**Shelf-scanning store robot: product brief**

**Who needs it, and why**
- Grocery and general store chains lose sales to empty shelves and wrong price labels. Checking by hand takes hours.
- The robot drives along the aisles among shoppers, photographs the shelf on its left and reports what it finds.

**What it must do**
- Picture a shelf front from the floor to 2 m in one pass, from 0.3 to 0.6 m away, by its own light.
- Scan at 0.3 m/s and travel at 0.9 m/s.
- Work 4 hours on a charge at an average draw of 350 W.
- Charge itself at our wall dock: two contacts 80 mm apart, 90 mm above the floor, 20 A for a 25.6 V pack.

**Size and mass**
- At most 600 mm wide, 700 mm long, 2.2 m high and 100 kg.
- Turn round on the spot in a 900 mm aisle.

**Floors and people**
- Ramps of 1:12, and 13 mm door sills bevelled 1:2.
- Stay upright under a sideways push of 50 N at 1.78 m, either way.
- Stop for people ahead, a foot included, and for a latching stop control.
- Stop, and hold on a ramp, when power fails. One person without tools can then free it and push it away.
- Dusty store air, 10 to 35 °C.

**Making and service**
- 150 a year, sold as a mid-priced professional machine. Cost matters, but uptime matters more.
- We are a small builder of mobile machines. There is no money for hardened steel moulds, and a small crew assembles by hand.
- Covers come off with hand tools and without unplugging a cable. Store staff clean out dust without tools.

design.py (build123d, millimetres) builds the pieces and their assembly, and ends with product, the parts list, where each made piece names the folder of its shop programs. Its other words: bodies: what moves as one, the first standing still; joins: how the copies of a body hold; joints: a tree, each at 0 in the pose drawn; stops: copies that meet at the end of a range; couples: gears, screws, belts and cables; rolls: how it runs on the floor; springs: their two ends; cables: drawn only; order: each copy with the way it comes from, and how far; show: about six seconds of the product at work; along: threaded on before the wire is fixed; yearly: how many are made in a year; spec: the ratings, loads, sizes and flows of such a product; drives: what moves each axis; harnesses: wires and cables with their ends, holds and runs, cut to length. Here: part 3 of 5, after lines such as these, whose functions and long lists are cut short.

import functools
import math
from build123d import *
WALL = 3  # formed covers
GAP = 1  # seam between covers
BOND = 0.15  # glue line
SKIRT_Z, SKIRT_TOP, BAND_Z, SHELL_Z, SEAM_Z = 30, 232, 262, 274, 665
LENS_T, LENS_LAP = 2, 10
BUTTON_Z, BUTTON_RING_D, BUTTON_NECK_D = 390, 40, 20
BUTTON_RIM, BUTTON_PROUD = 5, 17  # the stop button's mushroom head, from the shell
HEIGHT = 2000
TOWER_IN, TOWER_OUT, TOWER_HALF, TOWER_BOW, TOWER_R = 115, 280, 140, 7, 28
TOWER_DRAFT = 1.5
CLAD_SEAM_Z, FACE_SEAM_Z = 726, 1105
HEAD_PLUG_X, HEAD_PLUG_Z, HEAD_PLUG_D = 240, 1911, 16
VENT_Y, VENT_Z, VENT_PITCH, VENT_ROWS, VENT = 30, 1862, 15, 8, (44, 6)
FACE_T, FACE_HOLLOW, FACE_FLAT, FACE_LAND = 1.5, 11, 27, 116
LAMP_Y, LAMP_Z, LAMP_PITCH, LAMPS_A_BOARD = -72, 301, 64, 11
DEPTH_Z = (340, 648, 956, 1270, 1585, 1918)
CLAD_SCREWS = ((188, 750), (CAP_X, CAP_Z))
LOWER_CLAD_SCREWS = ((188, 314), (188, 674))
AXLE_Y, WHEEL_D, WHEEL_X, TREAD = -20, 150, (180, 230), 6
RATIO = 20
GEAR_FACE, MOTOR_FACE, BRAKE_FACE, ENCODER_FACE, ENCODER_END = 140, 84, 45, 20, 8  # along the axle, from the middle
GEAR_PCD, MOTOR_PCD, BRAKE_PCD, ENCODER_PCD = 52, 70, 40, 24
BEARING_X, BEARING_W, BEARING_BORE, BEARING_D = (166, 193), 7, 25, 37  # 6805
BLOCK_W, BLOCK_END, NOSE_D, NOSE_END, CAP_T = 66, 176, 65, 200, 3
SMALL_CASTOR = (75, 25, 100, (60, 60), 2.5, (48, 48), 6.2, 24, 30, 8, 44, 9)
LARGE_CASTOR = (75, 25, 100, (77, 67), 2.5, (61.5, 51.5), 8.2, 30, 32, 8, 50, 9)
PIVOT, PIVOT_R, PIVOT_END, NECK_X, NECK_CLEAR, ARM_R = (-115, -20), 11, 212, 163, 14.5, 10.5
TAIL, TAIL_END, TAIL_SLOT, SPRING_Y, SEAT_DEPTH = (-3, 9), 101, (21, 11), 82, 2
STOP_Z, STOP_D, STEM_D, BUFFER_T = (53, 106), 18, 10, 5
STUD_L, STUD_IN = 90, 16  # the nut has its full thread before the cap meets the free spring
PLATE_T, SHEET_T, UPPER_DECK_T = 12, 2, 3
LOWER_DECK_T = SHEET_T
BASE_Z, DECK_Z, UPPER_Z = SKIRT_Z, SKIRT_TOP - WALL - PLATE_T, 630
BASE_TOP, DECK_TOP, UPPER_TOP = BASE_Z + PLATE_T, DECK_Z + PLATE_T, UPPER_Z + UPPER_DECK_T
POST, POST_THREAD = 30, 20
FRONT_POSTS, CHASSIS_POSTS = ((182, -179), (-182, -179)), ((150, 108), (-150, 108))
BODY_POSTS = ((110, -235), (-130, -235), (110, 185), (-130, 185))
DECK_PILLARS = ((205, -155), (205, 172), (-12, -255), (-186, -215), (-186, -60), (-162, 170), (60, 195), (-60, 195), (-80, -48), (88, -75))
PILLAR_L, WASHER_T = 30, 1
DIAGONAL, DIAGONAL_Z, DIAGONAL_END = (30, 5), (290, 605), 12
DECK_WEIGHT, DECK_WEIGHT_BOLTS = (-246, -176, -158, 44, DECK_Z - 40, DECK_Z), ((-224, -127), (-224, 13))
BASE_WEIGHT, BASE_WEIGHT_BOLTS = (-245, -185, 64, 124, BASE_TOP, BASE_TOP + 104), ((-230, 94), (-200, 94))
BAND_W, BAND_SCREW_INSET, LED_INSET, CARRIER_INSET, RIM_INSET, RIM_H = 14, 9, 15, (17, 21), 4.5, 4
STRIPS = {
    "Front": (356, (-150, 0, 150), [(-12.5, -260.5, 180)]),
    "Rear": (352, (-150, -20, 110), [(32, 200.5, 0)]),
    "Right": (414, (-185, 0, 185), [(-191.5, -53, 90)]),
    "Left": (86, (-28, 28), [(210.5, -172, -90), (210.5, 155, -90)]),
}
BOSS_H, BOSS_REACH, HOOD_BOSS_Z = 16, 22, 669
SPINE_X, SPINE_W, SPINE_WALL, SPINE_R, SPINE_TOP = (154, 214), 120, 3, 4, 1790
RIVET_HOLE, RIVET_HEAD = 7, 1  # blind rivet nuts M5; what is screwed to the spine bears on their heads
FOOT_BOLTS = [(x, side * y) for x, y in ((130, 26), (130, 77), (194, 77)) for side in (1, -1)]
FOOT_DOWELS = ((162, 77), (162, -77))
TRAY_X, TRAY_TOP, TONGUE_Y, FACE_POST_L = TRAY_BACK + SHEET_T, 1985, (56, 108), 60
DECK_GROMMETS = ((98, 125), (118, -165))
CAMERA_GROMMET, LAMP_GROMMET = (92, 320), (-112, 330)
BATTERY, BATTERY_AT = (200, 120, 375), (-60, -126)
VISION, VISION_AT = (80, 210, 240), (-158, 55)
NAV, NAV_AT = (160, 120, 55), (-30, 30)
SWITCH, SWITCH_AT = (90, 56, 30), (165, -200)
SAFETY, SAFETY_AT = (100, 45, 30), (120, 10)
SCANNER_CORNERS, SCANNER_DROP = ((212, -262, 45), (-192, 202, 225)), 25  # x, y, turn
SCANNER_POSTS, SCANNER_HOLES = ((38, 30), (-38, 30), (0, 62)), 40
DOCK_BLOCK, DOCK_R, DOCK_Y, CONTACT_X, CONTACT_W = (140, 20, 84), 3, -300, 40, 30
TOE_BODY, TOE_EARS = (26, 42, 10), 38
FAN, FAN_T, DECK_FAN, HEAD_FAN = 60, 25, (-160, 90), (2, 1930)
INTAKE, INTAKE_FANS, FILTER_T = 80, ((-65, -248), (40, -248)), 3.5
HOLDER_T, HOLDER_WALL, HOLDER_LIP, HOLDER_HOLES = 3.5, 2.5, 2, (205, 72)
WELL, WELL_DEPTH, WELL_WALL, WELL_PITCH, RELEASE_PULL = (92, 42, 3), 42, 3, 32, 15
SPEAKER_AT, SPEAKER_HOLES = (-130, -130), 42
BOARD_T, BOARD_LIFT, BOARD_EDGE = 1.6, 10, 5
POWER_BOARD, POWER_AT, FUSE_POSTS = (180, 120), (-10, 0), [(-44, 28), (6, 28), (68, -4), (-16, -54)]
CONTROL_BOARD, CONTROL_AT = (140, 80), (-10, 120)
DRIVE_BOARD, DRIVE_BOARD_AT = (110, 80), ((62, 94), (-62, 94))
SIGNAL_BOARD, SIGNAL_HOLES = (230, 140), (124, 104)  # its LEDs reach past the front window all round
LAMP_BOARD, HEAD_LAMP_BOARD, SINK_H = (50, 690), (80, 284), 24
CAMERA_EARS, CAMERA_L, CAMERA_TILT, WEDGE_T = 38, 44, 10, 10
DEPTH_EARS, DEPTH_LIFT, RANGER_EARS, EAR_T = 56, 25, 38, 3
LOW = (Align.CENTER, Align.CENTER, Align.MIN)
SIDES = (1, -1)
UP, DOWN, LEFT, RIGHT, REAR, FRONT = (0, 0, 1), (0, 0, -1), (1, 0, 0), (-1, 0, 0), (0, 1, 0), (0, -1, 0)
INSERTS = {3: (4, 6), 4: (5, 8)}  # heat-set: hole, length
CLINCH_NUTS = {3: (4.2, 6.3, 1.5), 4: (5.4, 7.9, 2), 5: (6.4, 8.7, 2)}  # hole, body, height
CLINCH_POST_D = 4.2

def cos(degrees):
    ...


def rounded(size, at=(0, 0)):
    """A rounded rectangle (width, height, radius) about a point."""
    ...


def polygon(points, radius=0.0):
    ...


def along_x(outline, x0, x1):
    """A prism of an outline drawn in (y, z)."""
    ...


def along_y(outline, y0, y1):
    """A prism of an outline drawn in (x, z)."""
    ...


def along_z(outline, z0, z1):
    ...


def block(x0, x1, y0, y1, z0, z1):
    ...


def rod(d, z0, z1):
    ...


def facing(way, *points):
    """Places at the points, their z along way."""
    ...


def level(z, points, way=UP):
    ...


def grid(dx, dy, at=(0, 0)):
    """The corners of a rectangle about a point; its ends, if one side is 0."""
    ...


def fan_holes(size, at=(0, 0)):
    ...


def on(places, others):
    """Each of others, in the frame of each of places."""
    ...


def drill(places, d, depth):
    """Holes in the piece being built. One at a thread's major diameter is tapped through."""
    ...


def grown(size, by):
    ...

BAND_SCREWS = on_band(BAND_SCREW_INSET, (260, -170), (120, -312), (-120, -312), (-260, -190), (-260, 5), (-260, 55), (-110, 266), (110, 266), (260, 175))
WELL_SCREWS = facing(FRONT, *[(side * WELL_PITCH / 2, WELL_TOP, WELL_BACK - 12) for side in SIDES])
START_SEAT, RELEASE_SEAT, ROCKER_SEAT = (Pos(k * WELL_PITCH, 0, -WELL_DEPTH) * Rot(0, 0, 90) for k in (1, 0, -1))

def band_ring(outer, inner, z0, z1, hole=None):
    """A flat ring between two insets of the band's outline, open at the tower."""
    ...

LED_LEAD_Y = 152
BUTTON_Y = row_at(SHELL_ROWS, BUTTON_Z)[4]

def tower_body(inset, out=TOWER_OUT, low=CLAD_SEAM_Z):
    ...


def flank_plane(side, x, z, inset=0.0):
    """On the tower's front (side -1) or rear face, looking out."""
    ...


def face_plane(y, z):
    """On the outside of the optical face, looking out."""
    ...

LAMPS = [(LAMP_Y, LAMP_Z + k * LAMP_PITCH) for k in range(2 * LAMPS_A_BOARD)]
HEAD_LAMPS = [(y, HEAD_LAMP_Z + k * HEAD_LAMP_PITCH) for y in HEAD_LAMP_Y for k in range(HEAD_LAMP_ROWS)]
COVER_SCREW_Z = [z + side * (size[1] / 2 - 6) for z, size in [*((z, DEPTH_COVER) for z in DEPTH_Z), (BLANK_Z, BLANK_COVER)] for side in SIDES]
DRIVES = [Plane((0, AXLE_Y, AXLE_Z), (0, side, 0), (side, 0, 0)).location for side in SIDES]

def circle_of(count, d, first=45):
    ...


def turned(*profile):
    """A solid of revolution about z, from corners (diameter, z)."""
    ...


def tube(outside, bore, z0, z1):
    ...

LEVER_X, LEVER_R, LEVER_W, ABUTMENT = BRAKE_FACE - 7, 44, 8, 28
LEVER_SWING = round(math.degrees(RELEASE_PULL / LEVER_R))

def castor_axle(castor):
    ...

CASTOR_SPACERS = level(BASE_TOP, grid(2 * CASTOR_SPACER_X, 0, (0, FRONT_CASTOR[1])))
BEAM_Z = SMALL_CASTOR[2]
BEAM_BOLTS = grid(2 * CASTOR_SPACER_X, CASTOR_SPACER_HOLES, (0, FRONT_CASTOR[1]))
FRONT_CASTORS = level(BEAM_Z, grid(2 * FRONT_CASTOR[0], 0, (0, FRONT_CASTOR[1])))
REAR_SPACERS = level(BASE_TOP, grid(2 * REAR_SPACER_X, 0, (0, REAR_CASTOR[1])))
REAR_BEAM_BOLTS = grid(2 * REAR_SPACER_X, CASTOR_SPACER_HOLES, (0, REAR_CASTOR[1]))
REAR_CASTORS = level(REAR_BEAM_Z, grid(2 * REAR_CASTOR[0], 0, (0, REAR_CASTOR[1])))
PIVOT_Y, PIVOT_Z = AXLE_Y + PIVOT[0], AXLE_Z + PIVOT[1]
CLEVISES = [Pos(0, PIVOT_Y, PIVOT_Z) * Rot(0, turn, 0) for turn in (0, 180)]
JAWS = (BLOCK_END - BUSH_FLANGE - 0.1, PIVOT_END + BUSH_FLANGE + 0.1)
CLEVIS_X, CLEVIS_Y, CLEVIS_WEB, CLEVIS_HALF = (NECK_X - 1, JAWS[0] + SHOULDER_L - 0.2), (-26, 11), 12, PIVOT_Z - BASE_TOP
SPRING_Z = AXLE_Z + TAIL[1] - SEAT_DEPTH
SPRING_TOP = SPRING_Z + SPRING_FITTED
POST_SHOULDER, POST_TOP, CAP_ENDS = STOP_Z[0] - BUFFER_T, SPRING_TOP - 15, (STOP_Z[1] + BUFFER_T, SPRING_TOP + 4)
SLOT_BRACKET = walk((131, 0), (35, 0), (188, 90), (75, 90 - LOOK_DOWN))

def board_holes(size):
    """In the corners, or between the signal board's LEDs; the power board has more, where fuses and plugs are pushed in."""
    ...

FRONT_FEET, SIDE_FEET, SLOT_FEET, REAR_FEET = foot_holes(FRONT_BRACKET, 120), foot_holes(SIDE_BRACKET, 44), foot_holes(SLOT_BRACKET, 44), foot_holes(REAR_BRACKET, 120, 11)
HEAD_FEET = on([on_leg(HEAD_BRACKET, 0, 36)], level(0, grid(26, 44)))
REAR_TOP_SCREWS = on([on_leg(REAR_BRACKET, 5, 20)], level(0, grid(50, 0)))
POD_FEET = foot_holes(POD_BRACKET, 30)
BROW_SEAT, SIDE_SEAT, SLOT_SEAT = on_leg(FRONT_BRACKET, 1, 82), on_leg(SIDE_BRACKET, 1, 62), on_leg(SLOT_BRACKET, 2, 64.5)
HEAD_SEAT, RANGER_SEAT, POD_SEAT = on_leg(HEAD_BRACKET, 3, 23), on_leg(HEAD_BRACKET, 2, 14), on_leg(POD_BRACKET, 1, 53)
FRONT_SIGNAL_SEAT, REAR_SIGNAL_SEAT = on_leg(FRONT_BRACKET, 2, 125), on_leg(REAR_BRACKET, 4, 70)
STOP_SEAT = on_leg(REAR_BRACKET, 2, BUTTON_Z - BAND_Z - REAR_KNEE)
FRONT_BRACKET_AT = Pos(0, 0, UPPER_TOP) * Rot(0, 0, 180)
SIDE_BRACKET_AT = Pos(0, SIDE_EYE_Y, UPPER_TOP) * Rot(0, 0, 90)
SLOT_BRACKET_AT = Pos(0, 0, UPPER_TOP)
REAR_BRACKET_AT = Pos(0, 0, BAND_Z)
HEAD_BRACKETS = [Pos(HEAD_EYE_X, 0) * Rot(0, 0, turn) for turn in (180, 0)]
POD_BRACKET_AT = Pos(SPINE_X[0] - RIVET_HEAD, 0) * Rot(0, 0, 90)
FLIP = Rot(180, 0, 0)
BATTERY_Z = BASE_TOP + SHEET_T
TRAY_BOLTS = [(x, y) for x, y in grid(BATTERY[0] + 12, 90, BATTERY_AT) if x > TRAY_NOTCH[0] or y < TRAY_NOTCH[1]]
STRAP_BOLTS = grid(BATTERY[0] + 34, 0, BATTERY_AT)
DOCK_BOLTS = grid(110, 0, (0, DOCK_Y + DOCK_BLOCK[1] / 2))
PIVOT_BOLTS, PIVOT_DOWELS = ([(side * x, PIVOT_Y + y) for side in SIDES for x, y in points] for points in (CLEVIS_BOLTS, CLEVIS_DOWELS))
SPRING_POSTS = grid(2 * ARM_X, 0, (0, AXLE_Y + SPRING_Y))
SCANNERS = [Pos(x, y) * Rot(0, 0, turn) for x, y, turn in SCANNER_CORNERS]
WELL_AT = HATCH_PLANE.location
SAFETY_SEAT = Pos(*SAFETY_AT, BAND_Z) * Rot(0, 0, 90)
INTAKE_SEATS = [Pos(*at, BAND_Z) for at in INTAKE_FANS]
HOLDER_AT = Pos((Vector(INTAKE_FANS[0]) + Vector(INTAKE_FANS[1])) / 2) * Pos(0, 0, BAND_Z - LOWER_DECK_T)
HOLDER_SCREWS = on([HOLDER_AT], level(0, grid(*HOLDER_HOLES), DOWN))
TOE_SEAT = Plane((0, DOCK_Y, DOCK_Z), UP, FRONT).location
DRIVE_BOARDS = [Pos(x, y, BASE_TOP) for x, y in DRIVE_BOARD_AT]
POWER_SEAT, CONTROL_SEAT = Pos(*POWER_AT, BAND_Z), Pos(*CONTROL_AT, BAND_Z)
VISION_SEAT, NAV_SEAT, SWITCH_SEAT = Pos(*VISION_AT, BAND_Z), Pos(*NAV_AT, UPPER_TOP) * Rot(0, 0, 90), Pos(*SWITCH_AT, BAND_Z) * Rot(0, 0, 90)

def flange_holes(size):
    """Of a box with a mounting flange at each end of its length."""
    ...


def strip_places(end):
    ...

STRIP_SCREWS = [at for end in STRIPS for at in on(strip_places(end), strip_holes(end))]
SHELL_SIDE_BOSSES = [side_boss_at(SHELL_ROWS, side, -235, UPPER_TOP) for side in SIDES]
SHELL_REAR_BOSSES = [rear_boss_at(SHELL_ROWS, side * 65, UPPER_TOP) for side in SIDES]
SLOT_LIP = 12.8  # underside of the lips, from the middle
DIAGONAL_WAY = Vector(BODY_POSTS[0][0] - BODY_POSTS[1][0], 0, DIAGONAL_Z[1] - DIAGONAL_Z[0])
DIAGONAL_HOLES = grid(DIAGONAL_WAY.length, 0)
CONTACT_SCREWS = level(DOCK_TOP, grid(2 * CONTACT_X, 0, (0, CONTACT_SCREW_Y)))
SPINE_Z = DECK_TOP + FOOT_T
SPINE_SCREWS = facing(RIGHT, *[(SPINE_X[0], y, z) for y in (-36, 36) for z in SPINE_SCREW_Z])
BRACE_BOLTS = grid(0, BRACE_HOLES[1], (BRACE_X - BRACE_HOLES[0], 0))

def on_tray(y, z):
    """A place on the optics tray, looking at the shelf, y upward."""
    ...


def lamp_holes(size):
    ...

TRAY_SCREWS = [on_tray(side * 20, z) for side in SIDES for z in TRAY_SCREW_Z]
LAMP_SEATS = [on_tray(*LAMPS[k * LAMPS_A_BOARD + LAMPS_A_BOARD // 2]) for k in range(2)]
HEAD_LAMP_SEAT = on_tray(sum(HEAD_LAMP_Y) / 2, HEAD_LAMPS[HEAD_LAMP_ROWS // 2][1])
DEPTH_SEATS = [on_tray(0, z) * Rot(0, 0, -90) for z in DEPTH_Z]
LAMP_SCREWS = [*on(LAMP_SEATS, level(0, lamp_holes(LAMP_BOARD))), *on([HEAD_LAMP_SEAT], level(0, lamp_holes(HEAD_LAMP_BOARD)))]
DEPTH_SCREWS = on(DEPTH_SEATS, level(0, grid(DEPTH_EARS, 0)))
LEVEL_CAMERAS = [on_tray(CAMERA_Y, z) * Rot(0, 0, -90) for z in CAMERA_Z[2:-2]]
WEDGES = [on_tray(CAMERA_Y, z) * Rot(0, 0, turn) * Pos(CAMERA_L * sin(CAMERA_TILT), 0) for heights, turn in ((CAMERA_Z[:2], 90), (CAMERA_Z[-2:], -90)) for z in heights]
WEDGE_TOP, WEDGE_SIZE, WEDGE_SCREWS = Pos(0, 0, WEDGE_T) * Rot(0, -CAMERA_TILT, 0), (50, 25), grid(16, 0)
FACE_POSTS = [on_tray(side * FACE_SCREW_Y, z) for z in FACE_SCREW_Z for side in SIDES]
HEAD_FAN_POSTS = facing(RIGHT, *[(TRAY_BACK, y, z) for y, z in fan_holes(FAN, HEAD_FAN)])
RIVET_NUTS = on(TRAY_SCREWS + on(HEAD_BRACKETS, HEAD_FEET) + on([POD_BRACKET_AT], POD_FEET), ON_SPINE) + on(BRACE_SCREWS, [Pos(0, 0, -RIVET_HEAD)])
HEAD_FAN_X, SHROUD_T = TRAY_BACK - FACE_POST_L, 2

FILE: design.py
def make_fan_shroud():
    """A shallow pan on the head fan's outlet, whose rim stands just clear of the cladding round all the vents."""
    outlet = HEAD_FAN_X - FAN_T
    field = (2 * VENT_Y + VENT[0] + 4, (VENT_ROWS - 1) * VENT_PITCH + VENT[1] + 4, 4)
    middle = (0, VENT_Z + (VENT_ROWS - 1) * VENT_PITCH / 2)
    with BuildPart() as shroud:
        add(along_x(rounded(grown(field, SHROUD_T), middle), TOWER_IN, outlet))
        add(along_x(rounded(field, middle), TOWER_IN, outlet - SHROUD_T), mode=Mode.SUBTRACT)
        add(tower_body(WALL + GAP), mode=Mode.INTERSECT)
        drill(facing(LEFT, (outlet, *HEAD_FAN)), FAN - 3, SHROUD_T)
        drill(facing(LEFT, *[(outlet, y, z) for y, z in fan_holes(FAN, HEAD_FAN)]), 4.5, SHROUD_T)
    return shroud.part


def make_camera_wedge():
    long, wide = WEDGE_SIZE
    with BuildPart() as wedge:
        Box(long, wide, 2 * WEDGE_T, align=LOW)
        split(bisect_by=Plane(WEDGE_TOP), keep=Keep.BOTTOM)
        drill([*on([WEDGE_TOP], level(0, grid(CAMERA_EARS, 0))), *level(0, WEDGE_SCREWS, DOWN)], 3, 2 * WEDGE_T)
    return wedge.part


def sink_section(width):
    """In (x, z): a plate under the board, a leg at each edge, and fins between them."""
    count = round((width - 18) / 8)
    pitch = (width - 16) / count
    with BuildSketch() as section:
        add(rounded((width, SINK_H, 0.5), (0, SINK_H / 2)))
        with GridLocations(pitch, 0, count, 1):
            RectangleRounded(pitch - 2, 2 * (SINK_H - 6), 2, mode=Mode.SUBTRACT)
    return section.sketch.face()


def heat_sink(size):
    with BuildPart() as sink:
        add(along_y(sink_section(size[0]), -size[1] / 2, size[1] / 2))
        drill(level(SINK_H, lamp_holes(size)), 3.4, SINK_H)
    return sink.part


def make_lamp_sink():
    return heat_sink(LAMP_BOARD)


def make_head_lamp_sink():
    return heat_sink(HEAD_LAMP_BOARD)


# ================================================================ threads in sheet
def pattern(seats, points):
    return on(seats, level(0, points))


def ears(seats, apart=DEPTH_EARS):
    return pattern(seats, grid(apart, 0))


def feet_on_deck(at, feet):
    return on(on([at], feet), [FLIP])


def cover_screws(low, high):
    return [face_plane(0, z).location for z in COVER_SCREW_Z if low < z < high]

# A sheet's thickness, and the places, on the screw's side, of its clinch nuts by size and of its boards' posts.
CLINCHED = {
    "Foot face": (FACE_T, {3: cover_screws(0, BAND_Z)}),
    "Lower face": (FACE_T, {3: cover_screws(BAND_Z, FACE_SEAM_Z)}),
    "Upper face": (FACE_T, {3: cover_screws(FACE_SEAM_Z, HEIGHT)}),
    "Front bracket": (SHEET_T, {3: ears([BROW_SEAT]), "post": pattern([FRONT_SIGNAL_SEAT], board_holes(SIGNAL_BOARD))}),
    "Side bracket": (SHEET_T, {3: ears([SIDE_SEAT])}),
    "Slot bracket": (SHEET_T, {3: ears([SLOT_SEAT])}),
    "Rear bracket": (SHEET_T, {4: REAR_TOP_SCREWS, "post": pattern([REAR_SIGNAL_SEAT], board_holes(SIGNAL_BOARD))}),
    "Head bracket": (SHEET_T, {3: ears([HEAD_SEAT]) + ears([RANGER_SEAT], RANGER_EARS)}),
    "Pod bracket": (SHEET_T, {3: ears([POD_SEAT])}),
    "Lower deck": (LOWER_DECK_T, {
        3: level(BAND_Z, BAND_SCREWS) + HOLDER_SCREWS,
        4: [
            *level(BAND_Z, STRAP_BOLTS), *feet_on_deck(REAR_BRACKET_AT, REAR_FEET), *pattern(INTAKE_SEATS, fan_holes(INTAKE)),
            *pattern([VISION_SEAT], flange_holes(VISION)), *pattern([SWITCH_SEAT], flange_holes(SWITCH)), *pattern([SAFETY_SEAT], flange_holes(SAFETY)),
        ],
        "post": pattern([POWER_SEAT], board_holes(POWER_BOARD)) + pattern([CONTROL_SEAT], board_holes(CONTROL_BOARD)),
    }),
    "Upper deck": (UPPER_DECK_T, {
        3: level(UPPER_TOP, grid(SPEAKER_HOLES, SPEAKER_HOLES, SPEAKER_AT)),
        4: [
            *feet_on_deck(FRONT_BRACKET_AT, FRONT_FEET), *feet_on_deck(SIDE_BRACKET_AT, SIDE_FEET), *feet_on_deck(SLOT_BRACKET_AT, SLOT_FEET),
            *pattern([NAV_SEAT], flange_holes(NAV)), *level(UPPER_TOP, fan_holes(FAN, DECK_FAN)),
        ],
        5: level(UPPER_TOP, BRACE_BOLTS) + SHELL_SIDE_BOSSES + SHELL_REAR_BOSSES,
    }),
    "Optics tray": (SHEET_T, {
        3: LAMP_SCREWS + DEPTH_SCREWS + ears(LEVEL_CAMERAS, CAMERA_EARS),
        4: [flank_plane(side, x, z, WALL * cos(TOWER_DRAFT)).location for side in SIDES for x, z in CLAD_SCREWS + LOWER_CLAD_SCREWS],
    }),
}


# ================================================================ boards
def bare_board(size, holes):
    with BuildPart() as board:
        with BuildSketch():
            Rectangle(*size)
            with Locations(*holes):
                Circle(3.2 / 2, mode=Mode.SUBTRACT)
        extrude(amount=BOARD_T)
    return board.part


def make_power_board():
    return bare_board(POWER_BOARD, board_holes(POWER_BOARD))


def make_control_board():
    return bare_board(CONTROL_BOARD, board_holes(CONTROL_BOARD))


def make_drive_board():
    return bare_board(DRIVE_BOARD, board_holes(DRIVE_BOARD))


def make_signal_board():
    return bare_board(SIGNAL_BOARD, board_holes(SIGNAL_BOARD))


def make_lamp_board():
    return bare_board(LAMP_BOARD, lamp_holes(LAMP_BOARD))


def make_head_lamp_board():
    return bare_board(HEAD_LAMP_BOARD, lamp_holes(HEAD_LAMP_BOARD))


# ================================================================ bought units
CAMERA_BODY, DEPTH_BODY, OBSTACLE_BODY, RANGER_BODY = (26, 26, 22), (44, 28, 24), (44, 14, 10), (28, 16, 16)
DEPTH_LENSES = [(-9, 14, 25), (11, 10, 25)]


def sensor(size, apart, lenses):
    """A case that looks along z, with two ears along x, and lenses (x, diameter, tip)."""
    with BuildPart() as case:
        add([along_z(rounded((size[0], size[1], 3)), 0, size[2]), along_z(rounded((apart + 9, 10, 4)), 0, EAR_T)])
        for x, d, tip in lenses:
            add(Pos(x, 0) * rod(d, size[2], tip))
            drill([Pos(x, 0, tip)], d - 3, 0.8)
        drill(level(EAR_T, grid(apart, 0)), 3.4, EAR_T)
    return case.part


def make_shelf_camera():
    return sensor(CAMERA_BODY, CAMERA_EARS, [(0, 17, CAMERA_L)])  # lens M12 x 0.5


def make_depth_camera():
    return sensor(DEPTH_BODY, DEPTH_EARS, DEPTH_LENSES)


GASKET_T = 2  # the pane squeezes it to 1.5


def make_lens_gasket():
    """Black foam between a depth camera and its pane: no light passes from the emitter to the lens."""
    with BuildPart() as gasket:
        with BuildSketch():
            RectangleRounded(DEPTH_BODY[0] - 2, DEPTH_BODY[1] - 2, 3)
            for x, d, _ in DEPTH_LENSES:
                with Locations((x, 0)):
                    Circle(d / 2 + 0.25, mode=Mode.SUBTRACT)
        extrude(amount=GASKET_T)
    return gasket.part


def make_obstacle_camera():
    return sensor(OBSTACLE_BODY, DEPTH_EARS, [(-5, 8, 11), (5, 8, 11)])


def make_toe_sensor():
    """Looks ahead out of the dock opening, at what is too low for the scanners."""
    return sensor(TOE_BODY, TOE_EARS, [(-6, 9, 11), (6, 9, 11)])


def make_laser_ranger():
    return sensor(RANGER_BODY, RANGER_EARS, [(-6.5, 10, 17), (6.5, 10, 17)])


def make_laser_scanner():
    with BuildPart() as scanner:
        add(along_z(rounded((50, 50, 4)), 0, 36))
        add(turned((0, 36), (47, 36), (42, 60), (44, 60), (44, 68), (40, 70), (0, 70)))
        drill(level(0, grid(SCANNER_HOLES, 0), DOWN), 3, 7)
    return scanner.part


def make_reflector():
    with BuildPart() as cup:
        loft([rounded((14, 14, 5)), Pos(0, 0, 22) * rounded((31, 38, 10))])
        loft([rounded((9, 9, 3)), Pos(0, 0, 22) * rounded((29, 36, 9))], mode=Mode.SUBTRACT)
    return cup.part


def make_battery():
    with BuildPart() as pack:
        add(along_z(rounded((*BATTERY[:2], 6)), 0, BATTERY[2]))
        with Locations(*[(side * BATTERY[0] / 2, 0, BATTERY[2] - 35) for side in SIDES]):
            Box(24, 90, 25, mode=Mode.SUBTRACT)  # grips
    return pack.part


def flanged_box(size, fins=0):
    long, wide, high = size
    with BuildPart() as case:
        add([along_z(rounded((long, wide, 4)), 0, high), along_z(rounded((long + 24, wide - 16, 3)), 0, SHEET_T)])
        drill(level(SHEET_T, flange_holes(size)), 4.5, SHEET_T)
        if fins:
            with Locations((0, 0, high)), GridLocations(0, 8, 1, fins):
                Box(long, 5, 20, mode=Mode.SUBTRACT)
    return case.part


ANTENNAS = grid(120, 0, (0, 48))


def make_vision_computer():
    return flanged_box(VISION, 24)


def make_navigation_computer():
    with BuildPart() as computer:
        add(flanged_box(NAV, 9))
        drill(level(NAV[2], ANTENNAS), 6, 8)
    return computer.part


def make_network_switch():
    return flanged_box(SWITCH)


def make_safety_controller():
    return flanged_box(SAFETY)


def make_antenna():
    with BuildPart() as antenna:
        add(turned((0, -6), (6, -6), (6, 0), (11, 0), (11, 25), (7, 108), (0, 110)))
    return antenna.part


def fan_plate(size, high, spokes):
    """A square frame with a round airway, crossed at its foot by spokes."""
    with BuildPart() as frame:
        add(along_z(rounded((size, size, 4)), 0, high))
        drill([Pos(0, 0, high)], size - 3, high)
        drill(level(high, fan_holes(size)), 4.3, high)
        with PolarLocations(size / 4 - 0.5, spokes):
            Box(size / 2 - 1, 16 / spokes, 3, align=LOW)
    return frame.part


def make_fan_frame(size):
    with BuildPart() as frame:
        add([fan_plate(size, FAN_T, 4), rod(26, 0, 3), rod(3, 0, FAN_T - 2), rod(6, FAN_T - 2, FAN_T - 1)])
    return frame.part


def make_fan_rotor(size):
    with BuildPart() as rotor:
        add(tube(26, 3.1, 3.2, FAN_T - 2.2))
        with Locations((0, 0, 13)), PolarLocations(size / 4 + 4, 7):
            Box(size / 2 - 14, 18, 1, rotation=(50, 0, 0))
    return rotor.part


def make_fan_filter():
    with BuildPart() as guard:
        add([fan_plate(INTAKE, FILTER_T, 8), rod(8, 0, 3), *(tube(d + 2, d - 2, 0, 3) for d in (24, 42, 60))])
        add(along_z(rounded((30, 17, 1), (0, -INTAKE / 2 - 7.5)), 0, FILTER_T))
        add(along_z(rounded((22, 9, 2), (0, -INTAKE / 2 - 8.5)), 0, FILTER_T), mode=Mode.SUBTRACT)  # pull tab
    return guard.part


def make_speaker():
    with BuildPart() as speaker:
        add(along_z(rounded((52, 52, 5)), 0, EAR_T))
        add(turned((0, 0), (48, 0), (48, 4), (30, 16), (40, 16), (40, 32), (0, 32)))
        add(turned((0, 0), (44, 0), (14, 10), (0, 8)), mode=Mode.SUBTRACT)
        drill(level(EAR_T, grid(SPEAKER_HOLES, SPEAKER_HOLES)), 3.4, EAR_T)
    return speaker.part


def make_push_button():
    with BuildPart() as button:
        add(turned((0, -30), (17, -30), (17, -16), (19, -16), (19, 0), (22, 0), (21, 2), (15, 2), (15, 4), (0, 4.5)))
    return button.part


PLUNGER_D, PLUNGER_L, PLUNGER_H, PLUNGER_THREAD = 15, 13, 4.5, 11
STOP_TRAVEL, STOP_HEAD_GRIP = 3.5, 21


def make_stop_button():
    """It ends inside the shell, which lifts past it once the head is off."""
    with BuildPart() as button:
        add(turned((0, -30), (17, -30), (17, -16), (19, -16), (19, 0), (22, 0), (21, 2), (0, 2)))
        add(rod(PLUNGER_D + 0.1, PLUNGER_H - PLUNGER_L - STOP_TRAVEL, PLUNGER_H), mode=Mode.SUBTRACT)
    return button.part


def make_stop_plunger():
    with BuildPart() as plunger:
        add(rod(PLUNGER_D, PLUNGER_H - PLUNGER_L, PLUNGER_H))
        drill([Pos(0, 0, PLUNGER_H)], 8, PLUNGER_THREAD)
    return plunger.part


def make_stop_head():
    """A palm, knee or foot pushes it in; it latches, and is pulled out again."""
    shell = round(BUTTON_Y - STOP_SEAT.position.Y)
    rim, top, seat = shell + BUTTON_RIM, shell + BUTTON_PROUD, PLUNGER_H + STOP_HEAD_GRIP
    neck = [(8.4, PLUNGER_H), (14.5, PLUNGER_H), (14.5, PLUNGER_H + 2), (BUTTON_NECK_D, PLUNGER_H + 4), (BUTTON_NECK_D, rim)]
    with BuildPart() as head:
        add(turned(*neck, (BUTTON_RING_D, rim), (BUTTON_RING_D, rim + 5), (BUTTON_NECK_D, top), (15, top), (15, seat), (8.4, seat)))
        fillet(head.edges().filter_by(GeomType.CIRCLE).group_by(SortBy.RADIUS)[-1].sort_by(Axis.Z)[-1], 5)
    return head.part


GUIDE_L = 48


def make_release_guide():
    with BuildPart() as guide:
        add(turned((0, -GUIDE_L), (17, -GUIDE_L), (17, -16), (19, -16), (19, 0), (22, 0), (21, 2), (6.1, 2), (6.1, -20), (13, -20), (13, -RELEASE_PULL - 26), (0, -RELEASE_PULL - 26)))
        drill(level(-GUIDE_L, grid(7, 0), DOWN), 2.5, 10)
    return guide.part


def make_release_knob():
    """Pulled out, it draws both brake cables, and a quarter turn keeps it there."""
    yoke = -RELEASE_PULL - 20
    with BuildPart() as knob:
        add(turned((0, yoke - 6), (12.8, yoke - 6), (12.8, yoke), (6, yoke), (6, 10), (10, 10), (22, 16), (22, 20), (19, 22), (0, 22)))
    return knob.part


def make_main_switch():
    with BuildPart() as rocker:
        add([block(-10.5, 10.5, -7.5, 7.5, 0, 2), block(-9.5, 9.5, -6.35, 6.35, -11, 0), block(-3.9, 3.9, -2.4, 2.4, -17.1, -11)])
        add(along_y(polygon([(-8.3, 2), (8.3, 2), (8.3, 5.1), (-8.3, 3)]), -5, 5))
    return rocker.part


def make_led_strip():
    return band_ring(LED_INSET, CARRIER_INSET[0] - BOND, BAND_Z + 1, SHELL_Z - 1)


# ================================================================ standard parts
BUTTON_HEADS = {3: (5.7, 1.65, 2), 4: (7.6, 2.2, 2.5), 5: (9.5, 2.75, 3), 6: (10.5, 3.3, 4), 8: (14, 4.4, 5)}  # ISO 7380: diameter, height, key
CAP_HEADS = {3: (5.5, 3, 2.5), 4: (7, 4, 3), 5: (8.5, 5, 4), 6: (10, 6, 5), 8: (13, 8, 6)}  # ISO 4762
NUT_M6 = (6, 10, 5.2)  # ISO 4032: thread, across flats, height
STANDOFFS = {3: (10, 6, 5.5), 4: (FACE_POST_L, 8, 7), 5: (25, 8, 8)}  # length, stud, across flats


def hexagon(across, z0, z1):
    return along_z(polygon(circle_of(6, across / cos(30), 0)), z0, z1)


def make_button_screw(d, length):
    across, high, key = BUTTON_HEADS[d]
    with BuildPart() as screw:
        with BuildSketch(Plane.XZ):
            with BuildLine():
                Polyline((0.6 * key, high), (0, high), (0, -length), (d / 2, -length), (d / 2, 0), (across / 2, 0), (across / 2, 0.15 * high))
                RadiusArc((across / 2, 0.15 * high), (0.6 * key, high), -0.6 * across)
            make_face()
        revolve(axis=Axis.Z)
        add(hexagon(key, 0.4 * high, high), mode=Mode.SUBTRACT)
    return screw.part


def make_cap_screw(d, length):
    across, high, key = CAP_HEADS[d]
    with BuildPart() as screw:
        add([rod(across, 0, high), rod(d, -length, 0)])
        add(hexagon(key, 0.45 * high, high), mode=Mode.SUBTRACT)
    return screw.part


def make_standoff(d, length=None):
    usual, stud, across = STANDOFFS[d]
    length = length or usual
    with BuildPart() as standoff:
        add([hexagon(across, 0, length), rod(d, -stud, 0)])
        drill([Pos(0, 0, length)], d, stud + 1)
    return standoff.part


def make_nut(d, across, high):
    with BuildPart() as nut:
        add(hexagon(across, 0, high))
        drill([Pos(0, 0, high)], d, high)
    return nut.part


def make_hole_plug():
    stem = HEAD_PLUG_D - 0.1
    with BuildPart() as cap:
        add(turned((0, 1.5), (19, 1.2), (20, 0), (stem, 0), (stem, -LENS_T - 0.05), (stem + 0.9, -3), (stem - 1, -9), (stem - 2.3, -9), (stem - 2.3, 0), (0, 0)))
    return cap.part


def make_wheel_screw():
    return make_button_screw(8, 16)


def make_lock_nut():
    with BuildPart() as nut:
        add([make_nut(4, 7, 3.2), turned((4, 3.2), (6.6, 3.2), (5.6, 5), (4, 5))])
    return nut.part


def make_clinch_nut(d):
    shank, body, high = CLINCH_NUTS[d]
    with BuildPart() as nut:
        add(turned((d, -0.9), (shank, -0.9), (shank, 0), (body, 0), (body, high), (d, high)))
    return nut.part


def make_board_post():
    return tube(CLINCH_POST_D, 3, 0, SHEET_T + BOARD_LIFT)


def make_rivet_nut():
    with BuildPart() as nut:
        add(turned((5.6, RIVET_HEAD), (10, RIVET_HEAD), (10, 0), (6.9, 0), (6.9, -12), (5, -12), (5, -6.5), (5.6, -6.5)))
    return nut.part


def make_hammer_nut():
    """For slot 8 of a 30 profile, which runs along x."""
    half = [(3.9, 1.6), (3.9, 0), (8, 0), (8, -2.4), (6.2, -4.2)]
    with BuildPart() as nut:
        add(along_x(polygon(half + [(-y, z) for y, z in half[::-1]]), -3.9, 3.9))
        drill([Pos(0, 0, 2)], 6, 7)
    return nut.part


def make_insert(d):
    hole, length = INSERTS[d]
    return tube(hole, d, -length, 0)


def make_deck_pillar():
    return make_standoff(5, PILLAR_L)


def make_pillar_washer():
    return tube(10, 5.3, 0, WASHER_T)


def make_wheel_washer():
    return tube(24, 8.4, 0, 2)


def make_dowel(d, length):
    with BuildPart() as pin:
        Cylinder(d / 2, length, align=LOW)
        chamfer(pin.edges().filter_by(GeomType.CIRCLE), 0.8)
    return pin.part


def make_grommet(hole, bore, t):
    rim = hole + 4
    with BuildPart() as grommet:
        add(turned((bore, 2), (rim, 2), (rim, 0), (hole, 0), (hole, -t), (rim, -t), (rim, -t - 2), (bore, -t - 2)))
    return grommet.part


def make_ball_stud():
    seat = UPPER_TOP + 2 - HOOD_BOSS_Z
    under = seat - UPPER_DECK_T - 4
    with BuildPart() as stud:
        add(turned((0, BOSS_H + 7), (5, BOSS_H + 7), (5, 0), (11, 0), (11, seat), (8, seat), (8, under), (8.6, under - 1), (8.6, under - 1.5), (5, under - 7), (0, under - 7)))
    return stud.part


TIE_H = 4


def make_tie_mount():
    """Self-adhesive; the bundle lies along x on its bridge."""
    with BuildPart() as mount:
        Box(13, 13, 1.2, align=LOW)
        Box(9, 5, TIE_H, align=LOW)
        add(block(-2.5, 2.5, -3, 3, 1.2, TIE_H - 1.2), mode=Mode.SUBTRACT)
    return mount.part


def make_screw_cap():
    with BuildPart() as cap:
        add(turned((0, 2.3), (9, 2.3), (9, BOND), (28, BOND), (27, 1.6), (22, 2.8), (0, 2.9)))
    return cap.part


# ================================================================ places and order of assembly
PLACES, BODIES, JOINS, JOINTS, STOPS, SPRINGS, COUPLES, MOTORS = {}, {"chassis": []}, [], [], [], [], [], []
HERE = [Location()]


def put(piece, places=HERE, way=None, travel=60, body=None):
    """Adds copies of a piece, and gives their steps. They come from way, or else along their own z."""
    steps = {}
    for place in places:
        PLACES.setdefault(piece, []).append(place)
        copy = f"{piece}-{len(PLACES[piece])}"
        if body:
            BODIES.setdefault(body, []).append(copy)
        steps.setdefault(tuple(round(v, 4) + 0.0 for v in way or place.z_axis.direction), []).append(copy)
    return [{"put": copies, "from": side, "travel": travel} for side, copies in steps.items()]


def last(piece):
    return f"{piece}-{len(PLACES[piece])}"


def joined(steps, piece, how):
    """The copies of these steps are joined to the latest copy of a piece."""
    JOINS.extend([copy, last(piece), how] for step in steps for copy in step["put"])
    return steps


def unit(*parts):
    """The parts of one bought unit, in one step."""
    return [{**parts[0][0], "put": [copy for steps in parts for copy in steps[0]["put"]]}]


def group(name, steps, **way):
    return [{"group": name, "steps": steps}, {"put": [f"@{name}"], **way}]


def lifted(places, by):
    return on(places, [Pos(0, 0, by)])


def hinge(name, parent, place, **more):
    JOINTS.append({"name": name, "type": "hinge", "on": parent, "moves": name, "at": tuple(place.position), "axis": tuple(place.z_axis.direction), **more})


def arm_angle(face, z):
    """The angle at which a face of a drive arm's tail, so far above the axle, meets the rear of the buffer at height z."""
    rise, reach = z - PIVOT_Z, SPRING_Y - PIVOT[0] + math.sqrt(STOP_D**2 - TAIL_SLOT[1] ** 2) / 2
    return math.degrees(math.atan2(rise, reach) - math.asin((face - PIVOT[1]) / math.hypot(rise, reach)))


ARM_RANGE = [arm_angle(TAIL[0], STOP_Z[0]), arm_angle(TAIL[1] - SEAT_DEPTH, STOP_Z[1])]


def drive_steps(side, at):
    arm, wheel, rotor, lever = (f"{side} {name}" for name in ("arm", "wheel", "rotor", "brake lever"))
    out, back, piece = tuple(at.z_axis.direction), tuple(-at.z_axis.direction), f"{side.title()} drive arm"
    pivot = (PIVOT[0] * out[0], PIVOT[1])
    steps = put(piece, [at], body=arm)
    steps += joined(put("Pivot bush", on([at], level(PIVOT_END, [pivot]) + level(BLOCK_END, [pivot], DOWN)), travel=30, body=arm), piece, "press")
    steps += put("Axle", [at], back, 100, wheel)
    for x, spacer in zip(BEARING_X, ("Inner spacer", "Wheel spacer")):
        steps += unit(
            put("Bearing outer ring", lifted([at], x), travel=80, body=arm),
            joined(put("Bearing inner ring", lifted([at], x), body=wheel), "Axle", "press"),
        )
        steps += put(spacer, lifted([at], x + BEARING_W), body=wheel)
        if x == BEARING_X[0]:
            steps += put("Outer spacer", lifted([at], x + BEARING_W), body=arm)
    steps += [
        *unit(put("Gearbox case", [at], back, body=arm), put("Gearbox output", [at], body=wheel), put("Gearbox input", [at], body=rotor)),
        *put("Bearing cap", lifted([at], NOSE_END), body=arm),
        *put("Cap screw M5x70", on([at], level(NOSE_END + CAP_T, circle_of(4, GEAR_PCD))), travel=80, body=arm),
        *put("Wheel key", [at], UP, body=wheel),
        *group(wheel, put("Wheel hub", [at], body=wheel) + joined(put("Tyre", lifted([at], sum(WHEEL_X) / 2), body=wheel), "Wheel hub", "overmould"), **coming(out, 70)),
        *put("Wheel washer", lifted([at], WHEEL_X[1]), body=wheel),
        *put("Wheel screw", lifted([at], WHEEL_X[1] + 2), body=wheel),
        *unit(put("Motor stator", [at], back, body=arm), put("Motor rotor", [at], body=rotor)),
        *put("Cap screw M4x12", on([at], level(MOTOR_FACE - 5, circle_of(4, MOTOR_PCD), DOWN)), body=arm),
        *unit(put("Brake case", [at], back, body=arm), put("Brake disc", [at], body=rotor), put("Brake lever", [at], body=lever)),
        *put("Cap screw M3x30", on([at], level(ENCODER_FACE, circle_of(3, BRAKE_PCD, 30), DOWN)), body=arm),
        *unit(put("Encoder case", [at], back, body=arm), joined(put("Encoder disc", [at], body=rotor), "Motor rotor", "press")),
        *put("Cap screw M3x16", on([at], level(ENCODER_END, grid(ENCODER_PCD, 0), DOWN)), body=arm),
    ]
    # Below 0 the wheel follows a dip, or keeps the floor while the castors stand on a sill.
    hinge(arm, "chassis", facing(LEFT, (at * Pos(*pivot, (BLOCK_END + PIVOT_END) / 2)).position)[0], range=ARM_RANGE)
    hinge(lever, arm, facing(RIGHT, (at * Pos(0, 0, LEVER_X)).position)[0], range=[0, LEVER_SWING])
    for name in (wheel, rotor):
        hinge(name, arm, facing(LEFT, (at * Pos(0, 0, sum(WHEEL_X) / 2 if name == wheel else MOTOR_FACE)).position)[0])
    COUPLES.append({"follows": rotor, "drive": wheel, "ratio": RATIO, "between": [last("Gearbox input"), last("Gearbox output")], "unit": True})
    COUPLES.append({"follows": lever, "drive": "brake release", "ratio": LEVER_SWING / RELEASE_PULL, "cable": True})
    MOTORS.append({"joint": wheel, "by": [last("Motor stator"), last("Motor rotor")], "rated": 4, "peak": 10, "speed": 780, "brake": True})
    return group(f"{side} drive", steps, **coming(UP, 150))


def castor_steps(name, piece, castor, at, screw):
    fork, wheel = f"{name} swivel", f"{name} roller"
    hinge(fork, "chassis", at)
    hinge(wheel, fork, facing(LEFT, (at * castor_axle(castor)).position)[0])
    parts = put(f"{piece} plate", [at], DOWN), put(f"{piece} fork", [at], body=fork), put(f"{piece} wheel", [at], body=wheel)
    steps = unit(*parts)
    for side in SIDES:  # the screws come in from the side, above the wheel's axle
        holes = level(-castor[4], grid(castor[5][0], 0, (0, side * castor[5][1] / 2)), DOWN)
        steps += [{"put": put(screw, on([at], holes))[0]["put"], "path": [[0, 0, -20], tuple(at.y_axis.direction * 12 * side), [0, 0, -90]]}]
    return steps


def suspension_steps(side, drive, clevis, post):
    arm, spring = f"{side} arm", Pos(*post)
    steps = put("Spring post", [spring]) + put("Cap screw M6x20", level(BASE_Z, [post], DOWN))
    steps += joined(put("Buffer", lifted([spring], POST_SHOULDER), travel=100), "Spring post", "glue")
    buffers = [last("Buffer")]
    cap = put("Spring cap", [spring]) + joined(put("Buffer", lifted([spring], STOP_Z[1]), DOWN), "Spring cap", "glue")
    buffers.append(last("Buffer"))
    steps += [
        *drive_steps(side, drive),
        *put("Pivot screw", on([clevis], facing(LEFT, (JAWS[0], 0, 0))), travel=70),
        *put("Spring stud", lifted([spring], POST_TOP - STUD_IN)),
        *put("Drive spring", lifted([spring], SPRING_Z), travel=130),
        *group(f"{side} spring cap", cap, **coming(UP, 110)),
        # A spanner from the side draws the spring down, or lets it out, by the first nut; the second locks it.
        *put("Nut M6", lifted([spring], CAP_ENDS[1])),
        *put("Nut M6", lifted([spring], CAP_ENDS[1] + NUT_M6[2])),
    ]
    STOPS.extend({"joint": arm, "at": at, "between": [last(f"{side.title()} drive arm"), buffer]} for at, buffer in zip(ARM_RANGE, buffers))
    SPRINGS.append({"copy": last("Drive spring"), "from": [arm, (*post, SPRING_Z)], "to": ["chassis", (*post, SPRING_TOP)]})
    return steps


def sheet_steps(piece, at=Location(), more=list, **way):
    """A sheet gets its nuts and posts on the press, and what more gives, before it goes in."""
    t, fasteners = CLINCHED[piece]
    steps = put(piece, [at])
    for kind, places in fasteners.items():
        for back in lifted(on([at], places), -t):
            name, place = ("Board post", back) if kind == "post" else (f"Clinch nut M{kind}", back * FLIP)
            step = joined(put(name, [place], tuple(-back.z_axis.direction), 14), piece, "press")[0]
            if len(steps) > 1 and step["from"] == steps[-1]["from"]:
                steps[-1]["put"] += step["put"]
            else:
                steps.append(step)
    return group(last(piece).lower(), steps + more(), **(way or {"from": tuple(at.z_axis.direction), "travel": 60}))


def coming(way, travel=60):
    return {"from": way, "travel": travel}


def board_steps(piece, size, seat):
    return put(piece, lifted([seat], BOARD_LIFT), travel=30) + put("Button screw M3x6", lifted(pattern([seat], board_holes(size)), BOARD_LIFT + BOARD_T), travel=15)


def sensor_steps(piece, apart, seats):
    return put(piece, seats, travel=20) + put("Button screw M3x8", lifted(ears(seats, apart), EAR_T), travel=15)


def box_steps(piece, size, seat):
    return put(piece, [seat]) + put("Button screw M4x8", on([seat], level(SHEET_T, flange_holes(size))), travel=15)


def bracket_steps(piece, at, feet):
    return sheet_steps(piece, at) + put("Button screw M4x8", lifted(feet_on_deck(at, feet), SHEET_T), travel=50)


def fan_steps(name, seat, piece="Fan", size=FAN, cover=(), cover_t=0):
    """A fan's screws also hold the cover that lies on it."""
    hinge(name, "chassis", seat)
    screws = put(f"Button screw M4x{35 if cover else 30}", on([seat], level(FAN_T + cover_t, fan_holes(size))))
    return [*unit(put(f"{piece} frame", [seat]), put(f"{piece} rotor", [seat], body=name)), *cover, *screws]


def lamp_steps(kind, size, seat, lamps):
    steps = put(f"{kind} sink", [seat]) + put(f"{kind} board", lifted([seat], SINK_H))
    steps += put("Cap screw M3x30", on([seat], level(SINK_H + BOARD_T, lamp_holes(size))))
    return steps + joined(put("Reflector", lifted([on_tray(y, z) for y, z in lamps], SINK_H + BOARD_T)), f"{kind} board", "glue")


def tie_at(point, normal, along):
    return Plane(point, along, normal).location


COAX_Y, LAMP_WIRE_Y = 38, LAMP_GROMMET[0]
COAX_TIES = (1825, 1755, 1690, 1620, 1550, 1470, 1310, 1140, 990, 810, 645, 475)
LAMP_TIES = tuple(range(1630, 420, -120))
SPINE_TIES = tuple(range(1700, 780, -130))
# Tie mounts, by the piece that they stick to. A bundle runs along a mount's x.
TIES = {
    "Optics tray-1": {
        **{f"coax {z}": tie_at((TRAY_X, COAX_Y, z), LEFT, DOWN) for z in COAX_TIES},
        **{f"lamp {z}": tie_at((TRAY_X, LAMP_WIRE_Y, z), LEFT, DOWN) for z in LAMP_TIES},
    },
    "Spine-1": {
        **{f"spine {z}": tie_at((SPINE_X[0], 0, z), RIGHT, DOWN) for z in SPINE_TIES},
        "fan lead": tie_at((SPINE_X[0], 46, 1780), RIGHT, DOWN),
        "pod lead": tie_at((SPINE_X[0], -46, 1770), RIGHT, DOWN),
        "lamp feed": tie_at((SPINE_X[0], -10, 365), RIGHT, FRONT),
        "switch feed": tie_at((SPINE_X[0], -30, 420), RIGHT, FRONT),
        "coax feed": tie_at((170, SPINE_W / 2, 380), REAR, (-1, 0, 1)),
    },
    "Main deck-1": {
        "dock": tie_at((88, -262, DECK_Z), DOWN, (1, 3, 0)),
        "key": tie_at((118, 168, DECK_Z), DOWN, (1, 2, 0)),
        "scan rear": tie_at((-132, 80, DECK_Z), DOWN, FRONT),
        "scan right": tie_at((-55, -48, DECK_Z), DOWN, LEFT),
        "scan left": tie_at((50, -48, DECK_Z), DOWN, LEFT),
        "speed": tie_at((82, 25, DECK_Z), DOWN, (1, 2, 0)),
    },
    "Castor beam-1": {"toe": tie_at((35, -228, BEAM_Z), DOWN, (2, 1, 0))},
    "Lower deck-1": {
        "strip": tie_at((170, LED_LEAD_Y, BAND_Z), UP, RIGHT),
        "charge": tie_at((110, -85, BAND_Z), UP, REAR),
        "fields": tie_at((132, -85, BAND_Z), UP, REAR),
        "intake": tie_at((86, -190, BAND_Z), UP, REAR),
    },
    "Upper deck-1": {
        "signal rear": tie_at((90, 85, UPPER_TOP), UP, FRONT),
        "signal front": tie_at((95, -130, UPPER_TOP), UP, FRONT),
        "signal middle": tie_at((92, -20, UPPER_TOP), UP, FRONT),
        "brow": tie_at((-70, -130, UPPER_TOP), UP, REAR),
    },
    "Slot bracket-1": {"slot": tie_at((-25, SLOT_BRACKET[1][0] - SHEET_T, 780), FRONT, DOWN)},
}
TIE_COPIES = {}


def tie_steps(host):
    steps = []
    for name, place in TIES[host].items():
        steps += put("Tie mount", [place], travel=10)
        JOINS.append([last("Tie mount"), host, "glue"])
        TIE_COPIES[name] = (last("Tie mount"), place)
    return steps

def chassis_steps():
    steps = [
        *put("Base plate"),
        *joined(put("Clevis dowel", level(BASE_Z, PIVOT_DOWELS)), "Base plate", "press"),
        *put("Clevis", CLEVISES, UP),
        *put("Cap screw M6x35", level(PIVOT_Z + CLEVIS_HALF, PIVOT_BOLTS)),
    ]
    for side, *places in zip(("left", "right"), DRIVES, CLEVISES, SPRING_POSTS):
        steps += suspension_steps(side, *places)
    steps += put("Battery tray", [Pos(*BATTERY_AT, BASE_TOP)]) + put("Button screw M5x10", level(BATTERY_Z, TRAY_BOLTS))
    beam = put("Castor beam") + put("Front post", level(BEAM_Z + PLATE_T, FRONT_POSTS)) + put("Button screw M8x25", level(BEAM_Z, FRONT_POSTS, DOWN))
    steps += put("Castor spacer", CASTOR_SPACERS + REAR_SPACERS) + group("castor beam", beam + tie_steps("Castor beam-1"), **coming(UP)) + put("Rear beam")
    steps += put("Cap screw M6x80", level(BASE_Z, BEAM_BOLTS + REAR_BEAM_BOLTS, DOWN), travel=90)
    for side, front, rear in zip(("left", "right"), FRONT_CASTORS, REAR_CASTORS):
        steps += castor_steps(f"front {side}", "Front castor", SMALL_CASTOR, front * Rot(0, 0, 90), "Button screw M6x12")
        steps += castor_steps(f"rear {side}", "Rear castor", LARGE_CASTOR, rear * Rot(0, 0, -90), "Button screw M8x16")
    steps += [
        *group("dock block", put("Dock block") + joined(put("Insert", CONTACT_SCREWS), "Dock block", "press"), **coming(UP)),
        *put("Cap screw M5x25", level(BASE_Z, DOCK_BOLTS, DOWN)),
        *put("Toe sensor", [TOE_SEAT]),
        *put("Button screw M3x12", lifted(ears([TOE_SEAT], TOE_EARS), EAR_T)),
        *put("Dock contact", level(0, grid(2 * CONTACT_X, 0))),
        *put("Cap screw M4x12", lifted(CONTACT_SCREWS, SHEET_T)),
        *put("Standoff M3", pattern(DRIVE_BOARDS, board_holes(DRIVE_BOARD)), travel=15),
        *[step for seat in DRIVE_BOARDS for step in board_steps("Drive board", DRIVE_BOARD, seat)],
        *put("Chassis post", level(BASE_TOP, CHASSIS_POSTS)),
        *put("Button screw M8x25", level(BASE_Z, CHASSIS_POSTS, DOWN)),
        *put("Base weight"),
        *put("Button screw M8x25", level(BASE_Z, BASE_WEIGHT_BOLTS, DOWN)),
    ]
    return steps


def well_steps():
    start, release = WELL_AT * START_SEAT, WELL_AT * RELEASE_SEAT
    steps = [
        *put("Switch well", [WELL_AT], DOWN),
        *put("Cap screw M4x12", lifted(on([WELL_AT], WELL_SCREWS), 4)),
        *joined(put("Main switch", [WELL_AT * ROCKER_SEAT]), "Switch well", "snap"),
        *put("Start button", [start], travel=80),
        *unit(put("Release guide", [release], travel=100), put("Release knob", [release], body="brake release")),
        *put("Panel nut", on([start, release], [FLIP * Pos(0, 0, WELL_WALL)]), travel=50),
    ]
    hinge("brake release", "chassis", release, type="slide", range=[0, RELEASE_PULL], holds_by=["Release guide-1", "Release knob-1"])
    return steps


def deck_steps():
    plate_z = DECK_Z - SCANNER_DROP - UPPER_DECK_T
    deck = [
        *put("Main deck"),
        *put("Deck weight", way=DOWN),
        *put("Black button screw M8x25", level(DECK_TOP, DECK_WEIGHT_BOLTS)),
        *joined(put("Foot dowel", level(DECK_Z, FOOT_DOWELS)), "Main deck", "press"),
        *put("Tower foot"),
        *put("Cap screw M8x25", level(SPINE_Z, FOOT_BOLTS)),
        *put("Body post", level(DECK_TOP, BODY_POSTS)),
        *put("Button screw M8x25", level(DECK_Z, BODY_POSTS, DOWN)),
        *put("Standoff M5", on(SCANNERS, level(DECK_Z, SCANNER_POSTS, DOWN))),
        *put("Scanner plate", lifted(SCANNERS, plate_z), DOWN),
        *put("Button screw M5x10", on(SCANNERS, level(plate_z, SCANNER_POSTS, DOWN))),
        *put("Laser scanner", lifted(SCANNERS, DECK_Z - SCANNER_DROP)),
        *put("Button screw M3x8", on(SCANNERS, level(plate_z, grid(SCANNER_HOLES, 0), DOWN))),
        *well_steps(),
        *tie_steps("Main deck-1"),
    ]
    ring = put("LED carrier") + joined(put("LED strip"), "LED carrier", "glue") + joined(put("Shell rim"), "LED carrier", "glue")
    return [
        *group("main deck", deck, **coming(UP, 100)),
        *put("Black button screw M8x25", level(DECK_TOP, FRONT_POSTS + CHASSIS_POSTS)),
        *put("Pillar washer", level(DECK_TOP, DECK_PILLARS)),
        *put("Deck pillar", level(DECK_TOP + WASHER_T, DECK_PILLARS)),
        *[step for end in STRIPS for step in put(f"{end} scanner strip", strip_places(end))],
        *put("Black button screw M4x8", STRIP_SCREWS),
        *sheet_steps("Lower deck", more=lambda: put("Filter holder", [HOLDER_AT], DOWN) + put("Black button screw M3x8", lifted(HOLDER_SCREWS, HOLDER_T)), **coming(UP, 450)),
        *put("Button screw M5x10", level(BAND_Z, DECK_PILLARS)),
        *put("Grommet 30x2", level(BAND_Z, DECK_GROMMETS)),
        *put("Front light band", way=FRONT, travel=350),
        *put("Rear light band", way=REAR, travel=250),
        *group("light ring", ring, **coming(UP, 400)),
        *put("Black button screw M3x20", level(SHELL_Z + RIM_H, BAND_SCREWS)),
        *tie_steps("Lower deck-1"),
    ]


HEAD_SENSORS = [HEAD_BRACKETS[0] * HEAD_SEAT, HEAD_BRACKETS[1] * HEAD_SEAT, POD_BRACKET_AT * POD_SEAT]
BODY_SENSORS = [FRONT_BRACKET_AT * BROW_SEAT, SIDE_BRACKET_AT * SIDE_SEAT, SLOT_BRACKET_AT * SLOT_SEAT]
RANGER_AT = HEAD_BRACKETS[0] * RANGER_SEAT * Rot(0, 0, 180)
HEAD_FAN_AT = Plane((HEAD_FAN_X, *HEAD_FAN), REAR, RIGHT).location
DECK_FAN_AT = Pos(*DECK_FAN, UPPER_TOP) * Rot(0, 0, -90)
STOP_AT = REAR_BRACKET_AT * STOP_SEAT


def tower_steps():
    tower = [
        *put("Spine"),
        *joined(put("Rivet nut", RIVET_NUTS, travel=20), "Spine", "crimp"),
        *sheet_steps("Optics tray", more=lambda: put("Grommet 30x2", [on_tray(*CAMERA_GROMMET)]) + put("Grommet 16x2", [on_tray(*LAMP_GROMMET)]), **coming(LEFT)),
        *put("Button screw M5x16", TRAY_SCREWS),
        *put("Standoff M4", FACE_POSTS + HEAD_FAN_POSTS),
        *put("Lock nut", on(FACE_POSTS + HEAD_FAN_POSTS, [Pos(0, 0, -SHEET_T) * FLIP]), travel=15),
        *put("Camera wedge", WEDGES),
        *put("Button screw M3x8", on(WEDGES, level(-SHEET_T, WEDGE_SCREWS, DOWN))),
        *sensor_steps("Shelf camera", CAMERA_EARS, on(WEDGES[:2], [WEDGE_TOP]) + LEVEL_CAMERAS + on(WEDGES[2:], [WEDGE_TOP])),
        *put("Camera pillar", DEPTH_SCREWS),
        *sensor_steps("Depth camera", DEPTH_EARS, lifted(DEPTH_SEATS, DEPTH_LIFT)),
        *put("Lens gasket", lifted(DEPTH_SEATS, DEPTH_LIFT + DEPTH_BODY[2]), travel=15),
        *lamp_steps("Lamp", LAMP_BOARD, LAMP_SEATS[0], LAMPS[:LAMPS_A_BOARD]),
        *lamp_steps("Lamp", LAMP_BOARD, LAMP_SEATS[1], LAMPS[LAMPS_A_BOARD:]),
        *lamp_steps("Head lamp", HEAD_LAMP_BOARD, HEAD_LAMP_SEAT, HEAD_LAMPS),
        *sheet_steps("Pod bracket", POD_BRACKET_AT, **coming(RIGHT)),
        *put("Button screw M5x16", on([POD_BRACKET_AT], POD_FEET)),
        *fan_steps("head fan", HEAD_FAN_AT, cover=put("Fan shroud", way=RIGHT), cover_t=SHROUD_T),
        *[step for at in HEAD_BRACKETS for step in sheet_steps("Head bracket", at, **coming(RIGHT, 100))],
        *put("Button screw M5x16", on(HEAD_BRACKETS, HEAD_FEET), travel=20),
        *sensor_steps("Obstacle camera", DEPTH_EARS, HEAD_SENSORS),
        *sensor_steps("Laser ranger", RANGER_EARS, [RANGER_AT]),
        *tie_steps("Optics tray-1"),
        *tie_steps("Spine-1"),
    ]
    JOINS.extend([f"Lens gasket-{k + 1}", f"Depth camera-{k + 1}", "glue"] for k in range(len(DEPTH_Z)))
    return group("tower", tower, **coming(UP, 600)) + put("Cap screw M8x20", SPINE_SCREWS, travel=130)


def diagonal_steps():
    steps = []
    for side, (left, right) in ((-1, BODY_POSTS[:2]), (1, BODY_POSTS[2:])):
        out = (0, side, 0)
        nuts = [Plane((x, y + side * SLOT_LIP, z), UP, out).location for (x, y), z in zip((right, left), DIAGONAL_Z)]
        seat = Plane(((left[0] + right[0]) / 2, left[1] + side * POST / 2, sum(DIAGONAL_Z) / 2), DIAGONAL_WAY, out).location
        steps += put("Hammer nut", nuts, UP, 350) + put("Frame diagonal", [seat], travel=30)
        steps += put("Button screw M6x12", lifted(pattern([seat], DIAGONAL_HOLES), DIAGONAL[1]), travel=20)
    return steps
